We sell craft kits, and I'd like a string-pulled cardboard grabber hand that a child of six to twelve wears on the right arm. Each finger and the thumb work a matching big digit, one by one, and the digits spring open when the child relaxes. It has to reach at least 150 mm past the child's own fingertips. It should pick up an empty paper cup of 10 g or a crumpled paper ball of 50 mm. We expect about 2,000 a year.

Allow for forearms up to 60 mm thick, and palms up to 70 mm wide and 25 mm thick. Fingertips are 12 mm or so. A child's finger gives 5 N at most over about 45 mm of travel, and all five may pull at once. Keep the finished thing under 100 g so arms don't tire. Nothing may tighten round a finger. It's for dry indoor play, and I'd like it to spring open still after 5,000 grips. The kit goes out in our standard box, which is 300 x 210 mm inside and 80 mm deep, and the family puts it together at the table with an adult helping.

We're a small paper-goods and toy shop: guillotine, cutting presses, laser, printing, sewing, a bit of woodwork and 3D printing. We can buy in foam, felt, elastic, wire, moulded plastics, tapes, cords and glues.

---

**1. What a child's arm and the box ask for**

Each digit gets 5 N over 45 mm, so all five pull with 25 N. The payload is only 0.1 N. The hard cases are therefore the wearer's own pull bending the board, and the digits opening by themselves.

I place the parts from the elbow end. The arm band runs from x = 52 to 114 and the hand strap from 227 to 256. The finger loops lie near 265 to 310, the finger hinges near 410 and the longest tip at 506. Even from a fingertip at 310, that adds 196 mm of reach.

**2. A forearm that fits the box**

One blank for arm and hand would be 510 mm long. Even a one-piece forearm of 383 mm is longer than the box's floor diagonal of 366 mm. So there are three layers, lapped like shingles:
- a rear strip, 183 x 86 mm
- a front strip, 215 x 86 mm, lapped 15 mm under the rear one
- a hand, 226 x 196 mm when flat, whose wrist runs 99 mm under the front strip

Two panels, 201 and 192 mm long and 78 mm wide, are glued on the back. Each bridges one step, with a card spacer, 50 x 8 mm, glued under its overhanging end.

Corrugated board is stiffer for its weight. But the thumb's root hinge runs almost along the forearm and the fingers' hinges run across it, so in one blank the flutes would help some hinges to fold and hinder others. I take solid card, 0.8 mm thick and 0.6 mm for the panels, and add stiffness where it is needed.

**3. Ribs under the wrist**

If the fingertips pull 40 mm off the board, 25 N gives 1,000 N mm. Strip and panel together are about 1.5 mm thick and 78 mm wide: 1,000 / (78 x 1.5² / 6) = 34 MPa. Card creases at 25 to 30 MPa, so that fails, and the 10 mm gap between the panels is weaker still.

The hand strap therefore gets feet 136 mm long. Their folded walls stand 3 mm deep at the ends and 12 mm near the strap, and they run under the gap and into two notches in the wrist. By the same sum that leaves 20 to 25 MPa, close to the limit, so it is to be tested. The upper value leaves nothing in hand, so the walls must first get deeper at their 3 mm ends.

Glue alone would not hold these feet surely. At the full 25 N they see about 0.4 N/mm of peel, and the card's face starts to give at 0.2 to 0.5. At the grip it is about half. So a length of 28 mm hinge tape, as on the index finger, goes once round strap and board. If it carries the whole pull, each side takes 12.5 N: 12.5 / (28 x 0.2) = 2.2 MPa, against a yield of about 100 MPa. Each end is glued to the back over 39 x 28 mm, which makes 0.01 MPa of shear.

**4. Fourteen hinges that also open the hand**

Each finger has three hinges and the thumb two. A plain crease in solid card softens with use. Rubber bands would open the digits, but they add a part for each.

Instead, the die removes an 8 mm groove at each hinge, and one length of 0.2 mm kraft-faced polyester tape runs along the back of each digit. The tape is both hinge and spring:
- Stiffness of a 34 mm finger: 4,000 MPa x 34 x 0.2³ / 12 / 8 = 11 N mm per radian.
- Strain at a 90° fold from its 8° set: 0.1 x 1.43 / 8 = 1.8 %, against a yield of about 2.5 %.

A 9 mm tail of each tape is glued to the palm, and a kraft paper liner covers the tails. The thumb's root hinge is turned 28° from square, so the thumb folds across the palm toward the fingers.

**5. Straws for leverage**

Twine lying on the card would start 1.65 mm from the hinge line, and 5 N would give 8 N mm. Through a 5.6 mm drinking straw it runs 3.8 mm away and gives 19 N mm. Pulled taut, it rides on the far wall at 5.6 mm.

A finger's hinge needs 11 x 1.43 = 16 N mm at 90°. By then the twine cuts the corner between two straws, and its lever has grown to about 9 mm. Each finger hinge takes up about 12 mm of twine, so a finger needs 37 mm at most.

Each link has one straw. Each finger also has an 8 mm straw behind the knuckle and a 30 mm one further back, with 42 mm between them. A 50 mm ball is 34 mm wide at collar height, so it sits down in that hollow.

The thumb's twine passes through a 6 mm hole to a 55 mm straw on the back, which keeps that straw off the gripping face.

**6. Hot melt as lock, stop and grip**

Glue holds weakly on polypropylene. On the palm side a collar of hot melt at each mouth locks the straw in by shape, with a toe in front of the rim. On each fingertip the far collar is the lump that pots the knot.

The collars stand 7.4 mm over the hinge line and 7.5 mm from it, so facing collars meet just past 90° and stop the fold. They are also the pads that grip. The thumb's knuckle has no such stop; there the twine loses its lever, by my estimate near 100°.

The thumb straw is only stuck in its bed: 5 N on about 170 mm² is 0.03 MPa. What this bond bears is still to be found by a pull test; if it slips, the straw needs collars too.

**7. What the child holds**

The arm band is 68 mm deep and 84 mm wide inside at its feet. The hand strap leaves 28 mm over its feet and 77 mm between its walls. Neither adjusts, so the fit on a six-year-old isn't shown; if they sit loose, they need a felt lining. The twine ends in fixed loops, 14 mm inside and 12.8 mm across at the knot, which cannot tighten and which a finger slips out of.

**Making it, at 2,000 a year**

- Palm and all 14 links: one steel-rule die, one stroke, so every groove is in the right place. The paper liner is cut on the same die.
- Strips, panels and spacers: plain die-cut rectangles with 0.5 mm corners.
- Band and strap: laser cut, scored on the outside of each fold, and folded.
- Straws: chopped from stock to eight lengths, 23 pieces in all.
- Bought: hinge tape, 1.5 mm jute twine, masking tape, low-melt glue sticks (120 °C) for the shop, cold white glue for the table.

**Putting it together**

1. In the shop, while palm and links still lie in the sheet, roll glue on their backs, lay and trim the five tapes, and add the liner. Lift the hand out whole.
2. Still in the shop, bed the thumb straw on the back. Lay the other straws on the palm side and run hot melt round their ends. Thread each twine from tip to wrist, then knot and pot the tips.
3. At the table, glue the rear strip on the front strip and tape the edges. The lap tapes reach in only 5 mm, short of the glued faces of the strap's feet.
4. Glue the hand under the front strip, then glue on the two spacers and the panels.
5. Glue on band and strap. Draw the strap tape once round strap and board, kraft face in, and glue it down with its ends meeting on the back.
6. Tie the loops to suit the child.

A worn twine is replaced by cutting out its knot and threading a new one.

Glue at 120 °C can burn a child. All the hot melt is therefore run in the shop, and the threading is done there with it, at the price of 45 dabs and five twines a kit. The table sees only cold glue, so the panels' ends rest on card spacers and not on beads of hot melt.

**Check against the brief**

- Reach of 150 mm: met, 196 mm at the longest finger, measured from a fingertip in its loop.
- Forearm 60 mm: met, 68 mm. Palm 70 x 25 mm: met, 77 x 28 mm.
- Fingertip 12 mm, no tightening: met, fixed loops with 12.8 mm at the knot.
- Travel of 45 mm: met, 37 mm at most.
- Pull of 5 N: to be tested. I estimate 2.4 N at the grip. All five at once: to be tested. The tape takes the pull off the strap's feet at 2.2 MPa, but the ribs come close to their limit and must get deeper. Ribs and taped strap stay to be tested with 5 N on each twine.
- Under 100 g: met by estimate. I aimed at 60 g; the pieces add up to about 71 g.
- Box: met. The hand is 226 x 196 mm, and the folded band, 69 mm high and 62 mm long, stands in the 74 mm left beside it. With its straws on, the hand is 39 mm thick; with the strap, 30 mm, and the flat card, 3 mm, the stack is 72 mm high.
- Cup and ball: to be tested. The grip depends on the friction of the hot melt, and a cup taken off centre or low can slip out.
- Digits one by one: met, each has its own twine.
- 2,000 a year: not shown. That is 90,000 dabs and 10,000 twines, and the shop's hours for them have to be worked out.
- Family at the table: to be tried, steps 3 to 6 with a child and an adult.
- Springing open, and still after 5,000 grips: to be tested, because the twine drags in the straws.

**Weak spots, still open**

- At the full 25 N the palm turns by an estimated 7.5°. Its card or panel must be stiffer.
- In an empty fist the thumb bears on the index from about 55°. I have to ask the buyer whether it must close further.
- Palm down and slack, the middle finger sags about 7° at its knuckle: 3 g at 45 mm is 1.3 N mm, on 11 N mm per radian. If the buyer doesn't count that as open, the tape must be stiffer.

design.py (build123d, millimetres) builds the pieces and their assembly, and ends with product, the parts list, where each made piece names the folder of its shop programs.

FILE: design.py
"""String-pulled cardboard grabber hand, worn on the right arm.

Five twine tendons run through drinking straws and curl five digits at fourteen creases.
Pieces are placed in the frame of the board: x from the elbow to the fingertips, y toward
the thumb, z out of the back of the hand, with the palm's face at z = 0.
"""
import math
from typing import NamedTuple

from build123d import *


CARD, PANEL_CARD = 0.8, 0.6
LINER = 0.2  # on the back of the hand: hinge tape on the digits, kraft paper on the palm
PALM_BACK = CARD + 2 * LINER  # the palm's paper lies over the tails of the tapes

# Other stock
TAPE = 0.1
GLUE = 0.1  # glue line
STRAW_D, STRAW_WALL = 5.6, 0.25
TWINE = 1.5
KNOT_PITCH = 1.2  # from turn to turn of a tight knot
DIE_R = 0.5  # corners of the steel rule

# Forearm: the rear strip laps over the front strip, and that over the wrist; each panel is glued on with its whole face but for an overhanging end
ARM_WIDTH = 86
REAR_LENGTH = 183
LAP = 15
FRONT_START, FRONT_END = REAR_LENGTH - LAP, 383
FRONT_LENGTH = FRONT_END - FRONT_START
PANEL_WIDTH = 78
REAR_PANEL_X, REAR_PANEL_LENGTH = 9, 201
FRONT_PANEL_X, FRONT_PANEL_LENGTH = 220, 192
FRONT_Z = PALM_BACK + GLUE
REAR_Z = FRONT_Z + CARD + GLUE
REAR_PANEL_Z = REAR_Z + CARD + GLUE
SPACER_LENGTH, SPACER_WIDTH = 50, 8  # card that lies across the forearm under each panel's overhanging end
REAR_SPACER_X, FRONT_SPACER_X = 202, 390
WRIST_TAPE_WIDTH = 36
WRIST_TAPE_LEG, LAP_TAPE_LEG = 12, 5  # how far a tape reaches in from an edge; at the lap it stops short of the hand strap's feet


class Hoop(NamedTuple):
    x: float
    width: float
    foot_span: float  # across its two feet, on the forearm
    span: float  # across its crown
    depth: float
    foot_length: float  # along the forearm


# Arm band and hand strap: stirrups on two glued feet, scored on the outside of each fold
BAND = Hoop(52, 62, 85, 97, 68, 62)  # takes a child's forearm of 68
STRAP = Hoop(227, 29, 78, 93, 29, 136)  # its long feet spread the tendons' pull and rib the forearm from the lap into the wrist
TAB = 12  # a foot's width, folded inward
FOLD_R = 1.5
HEEL, GUSSET = 3, 12  # depths between which a wall narrows from its foot to the strap's width
STRAP_TAPE_WIDTH = 28  # hinge tape as on the index, once round strap and board: it keeps the tendons' pull from peeling the feet

# Palm
WRIST_X, WRIST_Y = 284, 46
FOOT_PLAY = 1.5  # round the hand strap's feet, which reach into two notches of the wrist under the front strip
FLARE_HIGH_X = 313
FLARE_LOW = (318, -41)
THUMB_HOLE, THUMB_HOLE_D = (373, 54.5), 6
THUMB_STRAW_ANGLE, THUMB_STRAW_GAP = 7.5, 6  # from the hole's centre to the straw's mouth

# Creases. One die cuts the whole hand in one stroke, with a groove at each crease. While palm and links still lie in the sheet,
# glue is rolled on their backs, one length of hinge tape is laid along each digit and trimmed at its ends, and the hand is lifted out whole.
GROOVE = 8  # a full fold strains the tape 1.8 %, and a finger's crease pushes back with 11 N mm a radian
RUN_OUT = 2.5  # of a groove, past the edges of its digit
TAIL = 9  # of each tape, glued between the palm's card and its paper
REST = 8  # the set that a worked crease keeps
FOLD = 90  # a crease folds from flat to this
PIVOT = CARD + LINER / 2  # a crease's line lies in the tape

# Straws, chopped so that each mouth stands one setback from its crease
STRAWS = {"Tip straw": 4, "Short straw": 8, "Link straw": 11, "Long link straw": 13, "Long straw": 18, "Extra long straw": 24,
          "Palm straw": 30, "Thumb straw": 55}
HOLLOW = 42  # bare palm between a finger's short knuckle straw and its palm straw, in which a cup or ball seats
STRAW_RISE = GLUE + STRAW_D / 2  # of a straw's axis from the palm's face
TAUT_ARM = PIVOT + STRAW_RISE + STRAW_D / 2 - STRAW_WALL - TWINE / 2  # a pulled tendon rides on the far wall of the bore

# Hot melt runs round each end of a straw: it locks the straw in by its shape, backs the mouth, and is the pad that grips
COLLAR_LENGTH, COLLAR_WIDTH, COLLAR_WALL = 3, 9, 0.8
TOE, TOE_HEIGHT = 1, 0.8  # before the straw's rim, under the twine
SETBACK = 7.5  # as far as the collars stand high over a crease's line, so that they meet at a right angle
ANCHOR_LENGTH = 3.5  # hot melt over the knot
BED_X, BED_LENGTH = 33, 40  # hot melt under the thumb straw, and its middle along the straw
BED_WIDTH, BED_HEIGHT, BED_SLOPE = 5.4, 1.5, 50


class Digit(NamedTuple):
    root: tuple  # middle of the knuckle crease
    angle: float  # from x
    width: float
    tip_r: float
    lengths: tuple  # of its links, from crease to crease, from the knuckle out
    skews: tuple  # of its creases, from square
    trims: tuple  # off the corners of its tape's tail, little-finger side first, to lie beside its neighbours
    straws: tuple  # one on each link


DIGITS = {
    "Thumb": Digit((389, 68), 48, 40, 14, (34, 15), (28, 2), (20, 0), ("Long straw", "Tip straw")),
    "Index": Digit((412.5, 48.5), 11, 28, 10, (26, 26, 15), (-10, -6, -5), (3, 11), ("Link straw", "Link straw", "Tip straw")),
    "Middle": Digit((413, 17.5), 0, 33, 15, (28, 39, 30), (2, 2, 2), (0, 0), ("Long link straw", "Extra long straw", "Long straw")),
    "Ring": Digit((414, -17), -7, 34, 14, (28, 28, 21), (5, 4, 4), (1, 0), ("Long link straw", "Long link straw", "Short straw")),
    "Little": Digit((410, -51.5), -16, 34, 16, (23, 26, 22), (5, 3, 3), (0, 2), ("Short straw", "Link straw", "Short straw")),
}


class Loop(NamedTuple):
    centre: tuple  # its depth behind the board
    heading: float
    tilt: float
    knot: float  # its angle on the ring
    slack: tuple  # a point on the twine's way to the first straw
    slack_heading: float


# Finger loops, lying slack; each is tied to suit the wearer, and a child's finger slips out of it
LOOP_D, LOOP_TAIL = 15.5, 6
LOOPS = {
    "Thumb": Loop((271.5, 90.5, 8), -33, 60, -48, (293, 58, 4), -42),
    "Index": Loop((301, 77, -6), -17, 78, 0, (309, 52, -5), -90),
    "Middle": Loop((278, 51, -8), 50, 50, -115, (310, 26, -8), -18),
    "Ring": Loop((288, -45.5, -9), 0, -30, -15, (312, -27, -5), 60),
    "Little": Loop((294.5, -52, -20), 90, 55, -15, (314, -35, -10), 30),
}
CENTRE_HEIGHT = 83.5  # of the forearm's centre line, held thumb up


def sin(degrees):
    return math.sin(math.radians(degrees))


def cos(degrees):
    return math.cos(math.radians(degrees))


def tan(degrees):
    return math.tan(math.radians(degrees))


def knuckle_frame(digit):
    """On the palm's face in the middle of the knuckle crease, x along the digit."""
    return Pos(*digit.root) * Rot(0, 0, digit.angle)


def crease_ends(digit, k, past=0):
    """Where a line, so far past crease k, meets the digit's edges: little-finger side first, from the middle of the crease."""
    half, skew = digit.width / 2, digit.skews[k]
    return [(past / cos(skew) - y * tan(skew), y) for y in (-half, half)]


def make_board(length, width, thickness):
    with BuildPart() as board:
        with BuildSketch():
            RectangleRounded(length, width, DIE_R, align=(Align.MIN, Align.CENTER))
        extrude(amount=thickness)
    return board.part


def make_rear_strip():
    return make_board(REAR_LENGTH, ARM_WIDTH, CARD)


def make_front_strip():
    return make_board(FRONT_LENGTH, ARM_WIDTH, CARD)


def make_rear_panel():
    return make_board(REAR_PANEL_LENGTH, PANEL_WIDTH, PANEL_CARD)


def make_front_panel():
    return make_board(FRONT_PANEL_LENGTH, PANEL_WIDTH, PANEL_CARD)


def hand_corners(round_digit):
    """The hand's outline from the wrist and back, with the corners that round_digit gives in each digit's frame."""
    thumb = DIGITS["Thumb"]
    corners = [knuckle_frame(digit) * Pos(x, y) for digit in reversed(DIGITS.values()) for x, y in round_digit(digit)]
    corners.append(knuckle_frame(thumb) * Pos(crease_ends(thumb, 0, -GROOVE / 2)[1]))
    toe = STRAP.x + (STRAP.width + STRAP.foot_length) / 2 + FOOT_PLAY
    inner, outer = STRAP.foot_span / 2 - TAB - FOOT_PLAY, STRAP.foot_span / 2 + FOOT_PLAY
    wrist = [(WRIST_X, WRIST_Y), (WRIST_X, outer), (toe, outer), (toe, inner), (WRIST_X, inner), (WRIST_X, -inner)]
    return [(toe, -inner), FLARE_LOW, *[(at.position.X, at.position.Y) for at in corners], (FLARE_HIGH_X, WRIST_Y), *wrist]


def groove_length(digit, k):
    """A groove runs out past both edges of its digit."""
    return digit.width / cos(digit.skews[k]) + 2 * RUN_OUT


def make_palm(thickness=CARD):
    """Wrist and palm, out to the five knuckle grooves, with the hole for the thumb's tendon."""
    with BuildPart() as palm:
        with BuildSketch():
            Polygon(*hand_corners(lambda digit: crease_ends(digit, 0)), align=None)
            for digit in DIGITS.values():
                with Locations(knuckle_frame(digit) * Rot(0, 0, digit.skews[0])):
                    Rectangle(GROOVE, groove_length(digit, 0), mode=Mode.SUBTRACT)
        extrude(amount=thickness)
        with Locations((*THUMB_HOLE, thickness)):
            Hole(THUMB_HOLE_D / 2)
    return palm.part


def make_palm_liner():
    return make_palm(LINER)


def link_outline(digit, k, behind=()):
    """From crease k, with the corners behind it, to the next groove or the rounded tip."""
    length, is_tip = digit.lengths[k], k == len(digit.lengths) - 1
    near = crease_ends(digit, k)
    far = [(length, y) for _, y in near] if is_tip else [(length + x, y) for x, y in crease_ends(digit, k + 1, -GROOVE / 2)]
    with BuildSketch() as outline:
        Polygon(near[0], *far, near[1], *reversed(behind), align=None)
        if is_tip:
            fillet(outline.vertices().group_by(Axis.X)[-1], digit.tip_r)
    return outline.sketch


def make_link(name, k):
    """The card of a digit's link k, between its grooves."""
    digit = DIGITS[name]
    outline = link_outline(digit, k)
    with BuildPart() as link:
        with BuildSketch():
            add(outline)
            Rectangle(GROOVE, groove_length(digit, k), rotation=digit.skews[k], mode=Mode.SUBTRACT)
        extrude(amount=CARD)
    return link.part


def make_hinge_tape(name, k):
    """The stretch of a digit's tape that arches over groove k and covers link k; the first runs back onto the palm."""
    digit = DIGITS[name]
    skew, back = digit.skews[k], GROOVE / 2 + TAIL
    behind = crease_ends(digit, k, -back)
    if k == 0:
        behind = [Vector(end) + Vector(0, side * trim).rotate(Axis.Z, skew) for end, side, trim in zip(behind, (1, -1), digit.trims)]
    outline = link_outline(digit, k, behind)
    with BuildPart() as tape:
        with BuildSketch(Plane.XZ.rotated((0, 0, skew))):
            with BuildLine():
                land = Line((digit.lengths[k] + digit.width, PIVOT), (GROOVE / 2, PIVOT))
                arch = JernArc(land @ 1, land % 1, GROOVE / 2 / tan(REST / 2), REST)
                if k == 0:
                    Line(arch @ 1, arch @ 1 + (arch % 1) * TAIL)
            trace(line_width=LINER)
        extrude(amount=digit.width, both=True)
        extrude(outline, amount=back, both=True, mode=Mode.INTERSECT)
    return tape.part


def make_thumb_base_link():
    return make_link("Thumb", 0)


def make_thumb_tip_link():
    return make_link("Thumb", 1)


def make_index_base_link():
    return make_link("Index", 0)


def make_index_mid_link():
    return make_link("Index", 1)


def make_index_tip_link():
    return make_link("Index", 2)


def make_middle_base_link():
    return make_link("Middle", 0)


def make_middle_mid_link():
    return make_link("Middle", 1)


def make_middle_tip_link():
    return make_link("Middle", 2)


def make_ring_base_link():
    return make_link("Ring", 0)


def make_ring_mid_link():
    return make_link("Ring", 1)


def make_ring_tip_link():
    return make_link("Ring", 2)


def make_little_base_link():
    return make_link("Little", 0)


def make_little_mid_link():
    return make_link("Little", 1)


def make_little_tip_link():
    return make_link("Little", 2)


def hoop_corners(hoop):
    """Middle line of a stirrup's section, from the end of one foot round to the other."""
    heel, top = hoop.foot_span / 2, -CARD / 2
    half = [(heel - TAB, top), (heel, top), (hoop.span / 2, top - hoop.depth)]
    return half + [(-y, z) for y, z in reversed(half)]


def make_hoop(hoop):
    """A strip folded to a stirrup that widens away from the forearm, its feet on z = 0 and its middle at x = 0."""
    side = [(hoop.foot_length / 2, 0), (hoop.foot_length / 2, -HEEL), (hoop.width / 2, -GUSSET), (hoop.width / 2, -hoop.depth - CARD)]
    with BuildPart() as stirrup:
        with BuildSketch(Plane.YZ):
            with BuildLine():
                FilletPolyline(*hoop_corners(hoop), radius=FOLD_R + CARD / 2)  # the scores are left out
            trace(line_width=CARD)
        extrude(amount=hoop.foot_length / 2, both=True)
        if hoop.foot_length > hoop.width:
            with BuildSketch(Plane.XZ):
                Polygon(*[(-x, z) for x, z in side], *reversed(side), align=None)
            extrude(amount=hoop.span, both=True, mode=Mode.INTERSECT)
    return stirrup.part


def make_arm_band():
    return make_hoop(BAND)


def make_hand_strap():
    return make_hoop(STRAP)


def strap_tape_corners(gap):
    """Round hand strap and forearm at this distance, in the frame of the board."""
    half = [
        ((STRAP.span + CARD) / 2 + gap, FRONT_Z - GLUE - STRAP.depth - CARD - gap),
        (ARM_WIDTH / 2 + gap, FRONT_Z + CARD + gap),
        (PANEL_WIDTH / 2, REAR_Z + PANEL_CARD + gap),
    ]
    return half + [(-y, z) for y, z in reversed(half)]


def make_strap_tape():
    """Hinge tape drawn taut once round, its middle at x = 0; its ends meet on the back of the front panel."""
    with BuildPart() as tape:
        with BuildSketch(Plane.YZ):
            Polygon(*strap_tape_corners(GLUE + LINER), align=None)
            Polygon(*strap_tape_corners(GLUE), align=None, mode=Mode.SUBTRACT)
        extrude(amount=STRAP_TAPE_WIDTH / 2, both=True)
    return tape.part


def make_straw(length):
    with BuildPart() as straw:
        with BuildSketch(Plane.YZ):
            Circle(STRAW_D / 2)
            Circle(STRAW_D / 2 - STRAW_WALL, mode=Mode.SUBTRACT)
        extrude(amount=length)
    return straw.part


def make_tip_straw():
    return make_straw(STRAWS["Tip straw"])


def make_short_straw():
    return make_straw(STRAWS["Short straw"])


def make_link_straw():
    return make_straw(STRAWS["Link straw"])


def make_long_link_straw():
    return make_straw(STRAWS["Long link straw"])


def make_long_straw():
    return make_straw(STRAWS["Long straw"])


def make_extra_long_straw():
    return make_straw(STRAWS["Extra long straw"])


def make_palm_straw():
    return make_straw(STRAWS["Palm straw"])


def make_thumb_straw():
    return make_straw(STRAWS["Thumb straw"])


def make_edge_tape(width, grip, leg):
    """Masking tape folded over an edge, grip thick, that lies along x."""
    with BuildPart() as tape:
        with BuildSketch(Plane.YZ):
            with Locations((TAPE, 0)):
                Rectangle(leg + TAPE, grip + 2 * TAPE, align=(Align.MAX, Align.CENTER))
            Rectangle(leg, grip, align=(Align.MAX, Align.CENTER), mode=Mode.SUBTRACT)
        extrude(amount=width)
    return tape.part


def make_thumb_straw_bed():
    """Hot melt that the thumb straw lies in and hides; the straw's axis is x."""
    with BuildPart() as bed:
        with BuildSketch(Plane.YZ):
            with Locations((0, -STRAW_RISE)):
                Trapezoid(BED_WIDTH, BED_HEIGHT, BED_SLOPE, align=(Align.CENTER, Align.MIN))
            Circle(STRAW_D / 2, mode=Mode.SUBTRACT)
        extrude(amount=BED_LENGTH / 2, both=True)
    return bed.part


def melt_section():
    """Hot melt over a straw or knot whose axis is x, spreading to a foot on the card."""
    crown = STRAW_D / 2 + COLLAR_WALL
    with BuildSketch(Plane.YZ) as section:
        Circle(crown)
        Polygon((crown, 0), (COLLAR_WIDTH / 2, STRAW_RISE), (-COLLAR_WIDTH / 2, STRAW_RISE), (-crown, 0), align=None)
        with Locations((0, STRAW_RISE)):
            Rectangle(COLLAR_WIDTH, crown, align=(Align.CENTER, Align.MIN), mode=Mode.SUBTRACT)
    return section.sketch


def make_straw_collar():
    """Round a straw whose mouth is at x = 0, with the toe that keeps the straw from sliding out."""
    section = melt_section()
    with BuildPart() as collar:
        extrude(section, amount=COLLAR_LENGTH, dir=(1, 0, 0))
        with BuildSketch(Plane.YZ):
            Circle(STRAW_D / 2)
        extrude(amount=COLLAR_LENGTH, mode=Mode.SUBTRACT)
        with BuildSketch(Plane.YZ):
            with Locations((0, STRAW_RISE)):
                Rectangle(COLLAR_WIDTH - TOE_HEIGHT, TOE_HEIGHT, align=(Align.CENTER, Align.MAX))
        extrude(amount=-TOE)
    return collar.part


def make_knot_anchor():
    """Hot melt that pots a tendon's knot on the fingertip and against the last straw's mouth, which is at x = 0."""
    section = melt_section()
    with BuildPart() as anchor:
        extrude(section, amount=ANCHOR_LENGTH, dir=(1, 0, 0))
        with BuildSketch(Plane.YZ):
            Circle(STRAW_D / 2)
        extrude(amount=TWINE + KNOT_PITCH, mode=Mode.SUBTRACT)
    return anchor.part


def make_spacer():
    return make_board(SPACER_WIDTH, SPACER_LENGTH, CARD)


def make_stopper_knot():
    """Two turns of twine about x, from x = 0 on."""
    turn = STRAW_D / 2 - TWINE / 2
    with BuildPart() as knot:
        with BuildSketch():
            with Locations((TWINE / 2, turn), (TWINE / 2 + KNOT_PITCH, turn)):
                Circle(TWINE / 2)
            with Locations((TWINE / 2, 0)):
                Rectangle(KNOT_PITCH, turn, align=Align.MIN)
        revolve(axis=Axis.X)
    return knot.part


def make_finger_loop():
    """A fixed loop at a tendon's end, with its knot and tail on +x."""
    with BuildPart() as loop:
        Torus(LOOP_D / 2, TWINE / 2)
        with Locations((LOOP_D / 2, -KNOT_PITCH / 2), (LOOP_D / 2, KNOT_PITCH / 2)):
            Torus(KNOT_PITCH, TWINE / 2, rotation=(90, 0, 0))
        with Locations((LOOP_D / 2, 0)):
            Cylinder(KNOT_PITCH / 2, LOOP_TAIL, rotation=(25, -25, 0), align=(Align.CENTER, Align.CENTER, Align.MIN))
    return loop.part


class Link(NamedTuple):
    digit: str
    name: str  # of its body and its crease
    parent: str
    crease: Location  # y along the crease, in the plane of the link before
    frame: Location
    straw: str
    straw_x: float


def lay_out(name, bent=REST):
    """A digit's links in order, each turned so far about its crease."""
    digit, links = DIGITS[name], []
    frame, parent = knuckle_frame(digit), "arm"
    places = ("base", "tip") if len(digit.lengths) == 2 else ("base", "mid", "tip")
    for place, length, skew, straw in zip(places, digit.lengths, digit.skews, digit.straws):
        crease = frame * Pos(0, 0, PIVOT) * Rot(0, 0, skew)
        frame = crease * Rot(0, bent, 0) * Rot(0, 0, -skew) * Pos(0, 0, -PIVOT)
        straw_x = SETBACK if place == "tip" else length - SETBACK - STRAWS[straw]
        links.append(Link(name, f"{name.lower()} {place}", parent, crease, frame, straw, straw_x))
        frame, parent = frame * Pos(length, 0, 0), links[-1].name
    return links


if __name__ == "__main__":
    HELD = Pos(0, 0, CENTRE_HEIGHT) * Rot(90, 0, 0)
    FINGERS = list(DIGITS)[1:]
    chains = {name: lay_out(name) for name in DIGITS}
    links = [link for chain in chains.values() for link in chain]
    tips = [chain[-1] for chain in chains.values()]
    held = {link.name: HELD * link.frame for link in links}

    def straw_place(link):
        return link.frame * Pos(link.straw_x, 0, -STRAW_RISE)

    def straw_places(kind):
        return [HELD * straw_place(link) for link in links if link.straw == kind]

    knuckles = {name: knuckle_frame(DIGITS[name]) * Pos(-SETBACK - STRAWS["Short straw"], 0, -STRAW_RISE) for name in FINGERS}
    guides = {name: place * Pos(-HOLLOW - STRAWS["Palm straw"], 0, 0) for name, place in knuckles.items()}
    guides["Thumb"] = Pos(*THUMB_HOLE, PALM_BACK + STRAW_RISE) * Rot(0, 0, THUMB_STRAW_ANGLE) * Pos(-THUMB_STRAW_GAP - STRAWS["Thumb straw"], 0, 0)
    # A collar at both ends of each straw on the palm side; on a fingertip the knot's anchor is the far one
    runs = {f"{name} palm": (guides[name], STRAWS["Palm straw"]) for name in FINGERS}
    runs |= {f"{name} knuckle": (place, STRAWS["Short straw"]) for name, place in knuckles.items()}
    runs |= {link.name: (straw_place(link), STRAWS[link.straw]) for link in links}
    straw_ends = {(key, "near"): place for key, (place, _) in runs.items()}
    straw_ends |= {(key, "far"): place * Pos(length, 0, 0) * Rot(0, 0, 180) for key, (place, length) in runs.items() if not key.endswith("tip")}
    mouths = [HELD * straw_place(tip) * Pos(STRAWS[tip.straw], 0, 0) for tip in tips]
    loops = {name: Pos(lie.centre) * Rot(0, 0, lie.heading) * Rot(lie.tilt, 0, 0) * Rot(0, 0, lie.knot) for name, lie in LOOPS.items()}
    lap_middle = Pos(FRONT_START + LAP / 2, 0, FRONT_Z + CARD + GLUE / 2)
    spacers = [Pos(REAR_SPACER_X, 0, FRONT_Z + CARD + GLUE), Pos(FRONT_SPACER_X, 0, PALM_BACK + GLUE)]

    lap_tape, pot, spacer, ring_of_melt = make_edge_tape(LAP, 2 * CARD + GLUE, LAP_TAPE_LEG), make_knot_anchor(), make_spacer(), make_straw_collar()
    palm_straw, knot, loop = make_palm_straw(), make_stopper_knot(), make_finger_loop()

    assembly = Compound(children=[
        HELD * Pos(FRONT_START, 0, FRONT_Z) * make_front_strip(),  # Front strip-1
        HELD * Pos(0, 0, REAR_Z) * make_rear_strip(),  # Rear strip-1
        HELD * Pos(REAR_PANEL_X, 0, REAR_PANEL_Z) * make_rear_panel(),  # Rear panel-1
        HELD * Pos(FRONT_PANEL_X, 0, REAR_Z) * make_front_panel(),  # Front panel-1
        HELD * Pos(BAND.x + BAND.width / 2, 0, REAR_Z - GLUE) * make_arm_band(),  # Arm band-1
        HELD * Pos(STRAP.x + STRAP.width / 2, 0, FRONT_Z - GLUE) * make_hand_strap(),  # Hand strap-1
        HELD * Pos(STRAP.x + STRAP.width / 2, 0, 0) * make_strap_tape(),  # Strap tape-1
        HELD * make_palm(),  # Palm-1
        HELD * Pos(0, 0, CARD + LINER) * make_palm_liner(),  # Palm liner-1
        held["thumb base"] * make_thumb_base_link(),  # Thumb base link-1
        held["thumb tip"] * make_thumb_tip_link(),  # Thumb tip link-1
        held["index base"] * make_index_base_link(),  # Index base link-1
        held["index mid"] * make_index_mid_link(),  # Index mid link-1
        held["index tip"] * make_index_tip_link(),  # Index tip link-1
        held["middle base"] * make_middle_base_link(),  # Middle base link-1
        held["middle mid"] * make_middle_mid_link(),  # Middle mid link-1
        held["middle tip"] * make_middle_tip_link(),  # Middle tip link-1
        held["ring base"] * make_ring_base_link(),  # Ring base link-1
        held["ring mid"] * make_ring_mid_link(),  # Ring mid link-1
        held["ring tip"] * make_ring_tip_link(),  # Ring tip link-1
        held["little base"] * make_little_base_link(),  # Little base link-1
        held["little mid"] * make_little_mid_link(),  # Little mid link-1
        held["little tip"] * make_little_tip_link(),  # Little tip link-1
        held["thumb base"] * make_hinge_tape("Thumb", 0),  # Thumb base tape-1
        held["thumb tip"] * make_hinge_tape("Thumb", 1),  # Thumb tip tape-1
        held["index base"] * make_hinge_tape("Index", 0),  # Index base tape-1
        held["index mid"] * make_hinge_tape("Index", 1),  # Index mid tape-1
        held["index tip"] * make_hinge_tape("Index", 2),  # Index tip tape-1
        held["middle base"] * make_hinge_tape("Middle", 0),  # Middle base tape-1
        held["middle mid"] * make_hinge_tape("Middle", 1),  # Middle mid tape-1
        held["middle tip"] * make_hinge_tape("Middle", 2),  # Middle tip tape-1
        held["ring base"] * make_hinge_tape("Ring", 0),  # Ring base tape-1
        held["ring mid"] * make_hinge_tape("Ring", 1),  # Ring mid tape-1
        held["ring tip"] * make_hinge_tape("Ring", 2),  # Ring tip tape-1
        held["little base"] * make_hinge_tape("Little", 0),  # Little base tape-1
        held["little mid"] * make_hinge_tape("Little", 1),  # Little mid tape-1
        held["little tip"] * make_hinge_tape("Little", 2),  # Little tip tape-1
        *[place * make_tip_straw() for place in straw_places("Tip straw")],  # Tip straw
        *[place * make_short_straw() for place in straw_places("Short straw")],  # Short straw
        *[HELD * place * make_short_straw() for place in knuckles.values()],  # Short straw
        *[place * make_link_straw() for place in straw_places("Link straw")],  # Link straw
        *[place * make_long_link_straw() for place in straw_places("Long link straw")],  # Long link straw
        *[place * make_long_straw() for place in straw_places("Long straw")],  # Long straw
        *[place * make_extra_long_straw() for place in straw_places("Extra long straw")],  # Extra long straw
        *[HELD * guides[name] * palm_straw for name in FINGERS],  # Palm straw
        HELD * guides["Thumb"] * make_thumb_straw(),  # Thumb straw-1
        *[HELD * place * ring_of_melt for place in straw_ends.values()],  # Straw collar
        HELD * guides["Thumb"] * Pos(BED_X, 0, 0) * make_thumb_straw_bed(),  # Thumb straw bed-1
        *[mouth * knot for mouth in mouths],  # Stopper knot
        *[mouth * pot for mouth in mouths],  # Knot anchor
        *[HELD * place * loop for place in loops.values()],  # Finger loop
        *[HELD * lap_middle * Rot(0, 0, turn) * Pos(-LAP / 2, ARM_WIDTH / 2, 0) * lap_tape for turn in (0, 180)],  # Lap tape
        HELD * Pos(FRONT_END - WRIST_TAPE_WIDTH, ARM_WIDTH / 2, FRONT_Z + CARD / 2) * make_edge_tape(WRIST_TAPE_WIDTH, CARD, WRIST_TAPE_LEG),  # Wrist tape-1
        *[HELD * place * spacer for place in spacers],  # Spacer
    ])

    def spot(place, x=0.0):
        return [round(v, 3) for v in (HELD * place * Pos(x, 0, 0)).position]

    def way(place, direction=(1, 0, 0)):
        return [round(v, 5) for v in (HELD * place * Pos(direction)).position - (HELD * place).position]

    # Copies by the link that they belong to
    card = {link.name: f"{link.name.capitalize()} link-1" for link in links} | {"arm": "Palm-1"}
    hinge = {link.name: f"{link.name.capitalize()} tape-1" for link in links}
    straw = {link.name: f"{kind}-{n}" for kind in STRAWS for n, link in enumerate([x for x in links if x.straw == kind], 1)}
    knuckle_straws = [f"Short straw-{n}" for n, _ in enumerate(knuckles, len(straw_places("Short straw")) + 1)]
    collar = {end: f"Straw collar-{n}" for n, end in enumerate(straw_ends, 1)}
    collars = {body: [copy for (key, _), copy in collar.items() if (key if key in card else "arm") == body] for body in card}
    anchor = {tip.name: [f"Stopper knot-{n}", f"Knot anchor-{n}"] for n, tip in enumerate(tips, 1)}
    ring = {name: f"Finger loop-{n}" for n, name in enumerate(LOOPS, 1)}
    guide = {name: f"Palm straw-{n}" for n, name in enumerate(FINGERS, 1)} | {"Thumb": "Thumb straw-1"}
    pull = {name: f"{name.lower()} pull" for name in DIGITS}
    knots = {name: place * Pos(LOOP_D / 2, 0, 0) for name, place in loops.items()}

    def taut_length(name, bent):
        """Of the twine from the palm to the last straw's end; at each crease it cuts the corner from one mouth to the next."""
        points = [Vector(THUMB_HOLE) if name == "Thumb" else (knuckle_frame(DIGITS[name]) * Pos(-SETBACK, 0, PIVOT - TAUT_ARM)).position]
        points += [(link.frame * Pos(link.straw_x + x, 0, PIVOT - TAUT_ARM)).position for link in lay_out(name, bent) for x in (0, STRAWS[link.straw])]
        return sum((b - a).length for a, b in zip(points, points[1:]))

    ratio = {name: round(FOLD / (taut_length(name, 0) - taut_length(name, FOLD)), 2) for name in DIGITS}  # degrees at each crease for 1 mm of pull

    def stroke(name, angle):
        """The pull that brings each crease of a digit to this angle from flat."""
        return round((angle - REST) / ratio[name], 2)

    def pull_way(name):
        return way(Pos(), (knots[name].position - guides[name].position).normalized())

    def tendon(name):
        """From the loop's knot through the palm's straws and each link's straw to the stopper knot."""
        slack, heading = LOOPS[name].slack, LOOPS[name].slack_heading
        first = STRAWS[guide[name].rpartition("-")[0]]
        points = [
            [f"{name.lower()} loop", spot(knots[name]), way(Pos(), (Vector(slack) - knots[name].position).normalized())],
            [f"{name.lower()} loop", spot(Pos(slack)), way(Rot(0, 0, heading))],
            *[["arm", spot(guides[name], x), way(guides[name])] for x in (0, first)],
        ]
        if name == "Thumb":
            through = Pos(*THUMB_HOLE, PALM_BACK / 2) * Rot(0, 0, 2 * THUMB_STRAW_ANGLE) * Rot(0, 45, 0)
            points.append(["arm", spot(through), way(through)])
        else:
            points += [["arm", spot(knuckles[name], x), way(knuckles[name])] for x in (0, STRAWS["Short straw"])]
        for link in chains[name]:
            end = STRAWS[link.straw] + (TWINE if link in tips else 0)
            points += [[link.name, spot(straw_place(link), x), way(link.frame)] for x in (0, end)]
        return {"d": TWINE, "finish": JUTE, "through": points}

    def made(names, material, finish):
        return {name: {"folder": name.lower().replace(" ", "_"), "material": material, "finish": finish} for name in names}

    def put(copies, side, travel=20):
        return {"put": list(copies), "from": side, "travel": travel}

    def hinge_tape(name):
        digit = DIGITS[name]
        length = math.ceil(TAIL + GROOVE / 2 + sum(digit.lengths) + digit.width / 2 * abs(tan(digit.skews[0])))
        return {"bought": f"hinge tape, kraft-faced polyester {LINER} x {digit.width}, one length of {length}", "material": "PET", "finish": KRAFT, "flexible": True}

    def gesture(seconds, **angles):
        """The named digits curl to these angles at each crease, and the others spring open."""
        return {"move": {pull[name]: stroke(name, angles.get(name, REST)) for name in DIGITS}, "seconds": seconds}

    KRAFT, CREAM, JUTE, MASKING = "#b68b5c card", "#ead7a8 card", "#cfac7c fabric", "#e6d2a0 card"
    HOT_MELT = {"bought": "low-melt glue stick, EVA resin, 120 C", "material": "resin", "finish": "clear"}
    BACK, PALM_SIDE = [0, -1, 0], [0, 1, 0]
    # The four fingers close fully side by side; the thumb folds across the palm, and in an empty fist it bears on the index from 55 on
    CLOSED = dict.fromkeys(DIGITS, FOLD) | {"Middle": 87, "Little": 89}  # with all three creases folding, these two tips reach the palm first
    GRIP = {"Thumb": 62, "Index": 50, "Middle": 61, "Ring": 64, "Little": 64}  # middle and ring finger press a paper ball of 50 into the hollow of the palm
    PULL_N, PAYLOAD_KG = 5, 0.01  # a child's finger; an empty paper cup

    product = {
        "name": "String-pulled cardboard grabber hand",
        "yearly": 2000,
        "pieces": {
            **made(["Front strip", "Rear strip", "Spacer", "Palm", "Palm liner", *[f"{link.name.capitalize()} link" for link in links]], "card", KRAFT),
            **made(["Rear panel", "Front panel"], "card", CREAM),
            **made(["Arm band"], "card", "#e4a8a8 card"),
            **made(["Hand strap"], "card", "#c3b1b0 card"),
            **made(STRAWS, "PP", "#e03a20 plastic"),
            **{f"{link.name.capitalize()} tape": hinge_tape(link.digit) for link in links},
            "Strap tape": {"bought": f"hinge tape, kraft-faced polyester {LINER} x {STRAP_TAPE_WIDTH}, one length of 243", "material": "PET", "finish": KRAFT, "flexible": True},
            "Lap tape": {"bought": "masking tape 15 wide", "material": "card", "finish": MASKING, "flexible": True},  # crepe paper
            "Wrist tape": {"bought": "masking tape 36 wide", "material": "card", "finish": MASKING, "flexible": True},  # crepe paper
            **dict.fromkeys(["Straw collar", "Thumb straw bed", "Knot anchor"], HOT_MELT),
            # Knot and loop are no separate purchases, but the two tied ends of each tendon's own twine
            "Stopper knot": {"bought": "jute twine 1.5, the tendon's end in a double overhand knot", "material": "fabric", "finish": JUTE},
            "Finger loop": {"bought": "jute twine 1.5, the tendon's end in a fixed loop", "material": "fabric", "finish": JUTE},
        },
        "bodies": {
            "arm": ["Front strip-1", "Palm-1"],
            **{link.name: [card[link.name], hinge[link.name], straw[link.name], *collars[link.name], *anchor.get(link.name, [])] for link in links},
            **{f"{name.lower()} loop": [ring[name]] for name in DIGITS},
        },
        "joins": [[a, b, "glue"] for a, b in [
            ("Rear strip-1", "Front strip-1"),
            ("Palm liner-1", "Palm-1"),
            ("Palm liner-1", "Front strip-1"),
            ("Rear panel-1", "Rear strip-1"),
            ("Front panel-1", "Front strip-1"),
            ("Spacer-1", "Rear panel-1"),
            ("Spacer-1", "Front strip-1"),
            ("Spacer-2", "Front panel-1"),
            ("Spacer-2", "Palm liner-1"),
            ("Arm band-1", "Rear strip-1"),
            ("Hand strap-1", "Front strip-1"),
            ("Strap tape-1", "Hand strap-1"),
            ("Strap tape-1", "Front panel-1"),
            ("Wrist tape-1", "Front strip-1"),
            *[(f"Lap tape-{n}", strip) for n in (1, 2) for strip in ("Rear strip-1", "Front strip-1")],
            *[("Thumb straw bed-1", other) for other in (guide["Thumb"], "Palm liner-1")],
            *[(hinge[chain[0].name], "Palm-1") for chain in chains.values()],
            *[(hinge[link.name], card[link.name]) for link in links],
            *[(copy, card[body]) for body in card for copy in collars[body]],
            *[(anchor[tip.name][1], other) for tip in tips for other in (card[tip.name], anchor[tip.name][0])],
        ]],
        "joints": [
            # The tape bends in an arc across a groove; it is taken as a hinge on the crease's line
            *[{"name": link.name, "type": "hinge", "on": link.parent, "moves": link.name, "at": spot(link.crease), "axis": way(link.crease, (0, 1, 0)),
               "range": [-REST, FOLD - REST], "flexes": hinge[link.name]} for link in links],
            # A loop goes wherever the wearer's finger takes it, and its twine only pulls; it is taken as a straight slide
            *[{"name": pull[name], "type": "slide", "on": "arm", "moves": f"{name.lower()} loop", "at": spot(knots[name]), "axis": pull_way(name),
               "range": [stroke(name, 0), stroke(name, CLOSED[name])], "slack": True, "holds_by": "hand"} for name in DIGITS],
        ],
        # The collars on the two sides of a crease meet. Behind the thumb's knuckle lies a hole instead: there the tendon loses its lever, and the rated pull stalls at 100
        "stops": [{"joint": link.name, "at": FOLD - REST, "between": [collar[f"{link.digit} knuckle" if link.parent == "arm" else link.parent, "far"], collar[link.name, "near"]]}
                  for link in links if link.name != "thumb base"],
        # One tendon shares its pull among a digit's creases as the object lets them; here they fold alike, at their mean ratio
        "couples": [{"follows": link.name, "drive": pull[link.digit], "ratio": ratio[link.digit], "cable": True} for link in links],
        "springs": [{"copy": hinge[link.name], "from": [link.parent, spot(link.crease, -GROOVE / 2)],
                     "to": [link.name, spot(link.crease * Rot(0, REST, 0), GROOVE / 2)]} for link in links],
        # Nothing is electric: no supply, motor, sensor or board. The wearer's fingers draw the five tendons in,
        # band and strap take the reaction, and the hinge tapes open the digits when the twine goes slack.
        "cables": [tendon(name) for name in DIGITS],
        "tools": [{"on": card["middle mid"], "at": spot(straw_place(chains["Middle"][1])), "payload_kg": PAYLOAD_KG}],
        "order": [
            {"group": "hand", "steps": [
                {"put": list(card.values())},  # as the die leaves them, in the sheet
                *[put([hinge[link.name] for link in chain], BACK) for chain in chains.values()],
                put(["Palm liner-1"], BACK),
                {"put": ["Thumb straw bed-1"], "in_place": "poured"},
                put([guide["Thumb"]], BACK),
                put([*[guide[name] for name in FINGERS], *knuckle_straws, *straw.values()], PALM_SIDE),
                {"put": list(collar.values()), "in_place": "poured"},
                # Each tendon is threaded from the fingertip to the wrist before its ends are tied; only the ends are steps here
                {"put": [anchor[tip.name][0] for tip in tips], "in_place": "tied"},
                {"put": [anchor[tip.name][1] for tip in tips], "in_place": "poured"},
            ]},
            {"put": ["Front strip-1"]},
            put(["Wrist tape-1"], [0, 0, 1]),
            put(["Rear strip-1"], BACK),
            put(["Lap tape-1"], [0, 0, 1]),
            put(["Lap tape-2"], [0, 0, -1]),
            put(["@hand"], PALM_SIDE),
            put(["Spacer-1", "Spacer-2"], BACK),
            put(["Rear panel-1", "Front panel-1"], BACK),
            put(["Arm band-1", "Hand strap-1"], PALM_SIDE),
            {"put": ["Strap tape-1"], "in_place": "tied"},  # drawn once round and glued down
            *[{"put": [copy], "in_place": "tied"} for copy in ring.values()],
        ],
        "show": [
            gesture(1.0, **GRIP),  # takes hold
            gesture(0.5, **GRIP),  # holds
            gesture(0.6),  # lets go
            gesture(0.5, Little=75),  # each tendon in turn
            gesture(0.5, Ring=75),
            gesture(0.5, Middle=75),
            gesture(0.5, Index=75),
            gesture(0.6, Thumb=80),
            gesture(0.4),
            gesture(0.8, **dict.fromkeys(FINGERS, 85)),  # a fist, thumb up
            gesture(0.6),
        ],
        "carries": [{"on": [card["middle mid"], card["ring mid"]], "newtons": round(9.81 * PAYLOAD_KG, 1)}],
        "stands": False,
        "mounted": ["Arm band-1", "Hand strap-1"],  # nothing is bolted down: the wearer's arm and hand hold these two
        "spec": {
            "size": [500, None, 188],
            "grams": 71,
            "work": [{"drive": pull[name], "by": "finger", "out": chain[0].name, "travel": CLOSED[name], "newtons": PULL_N * (PIVOT + STRAW_RISE)} for name, chain in chains.items()],
            "loads": [{"on": copy, "newtons": PULL_N, "way": [-1, 0, 0]} for copy in guide.values()],
        },
    }
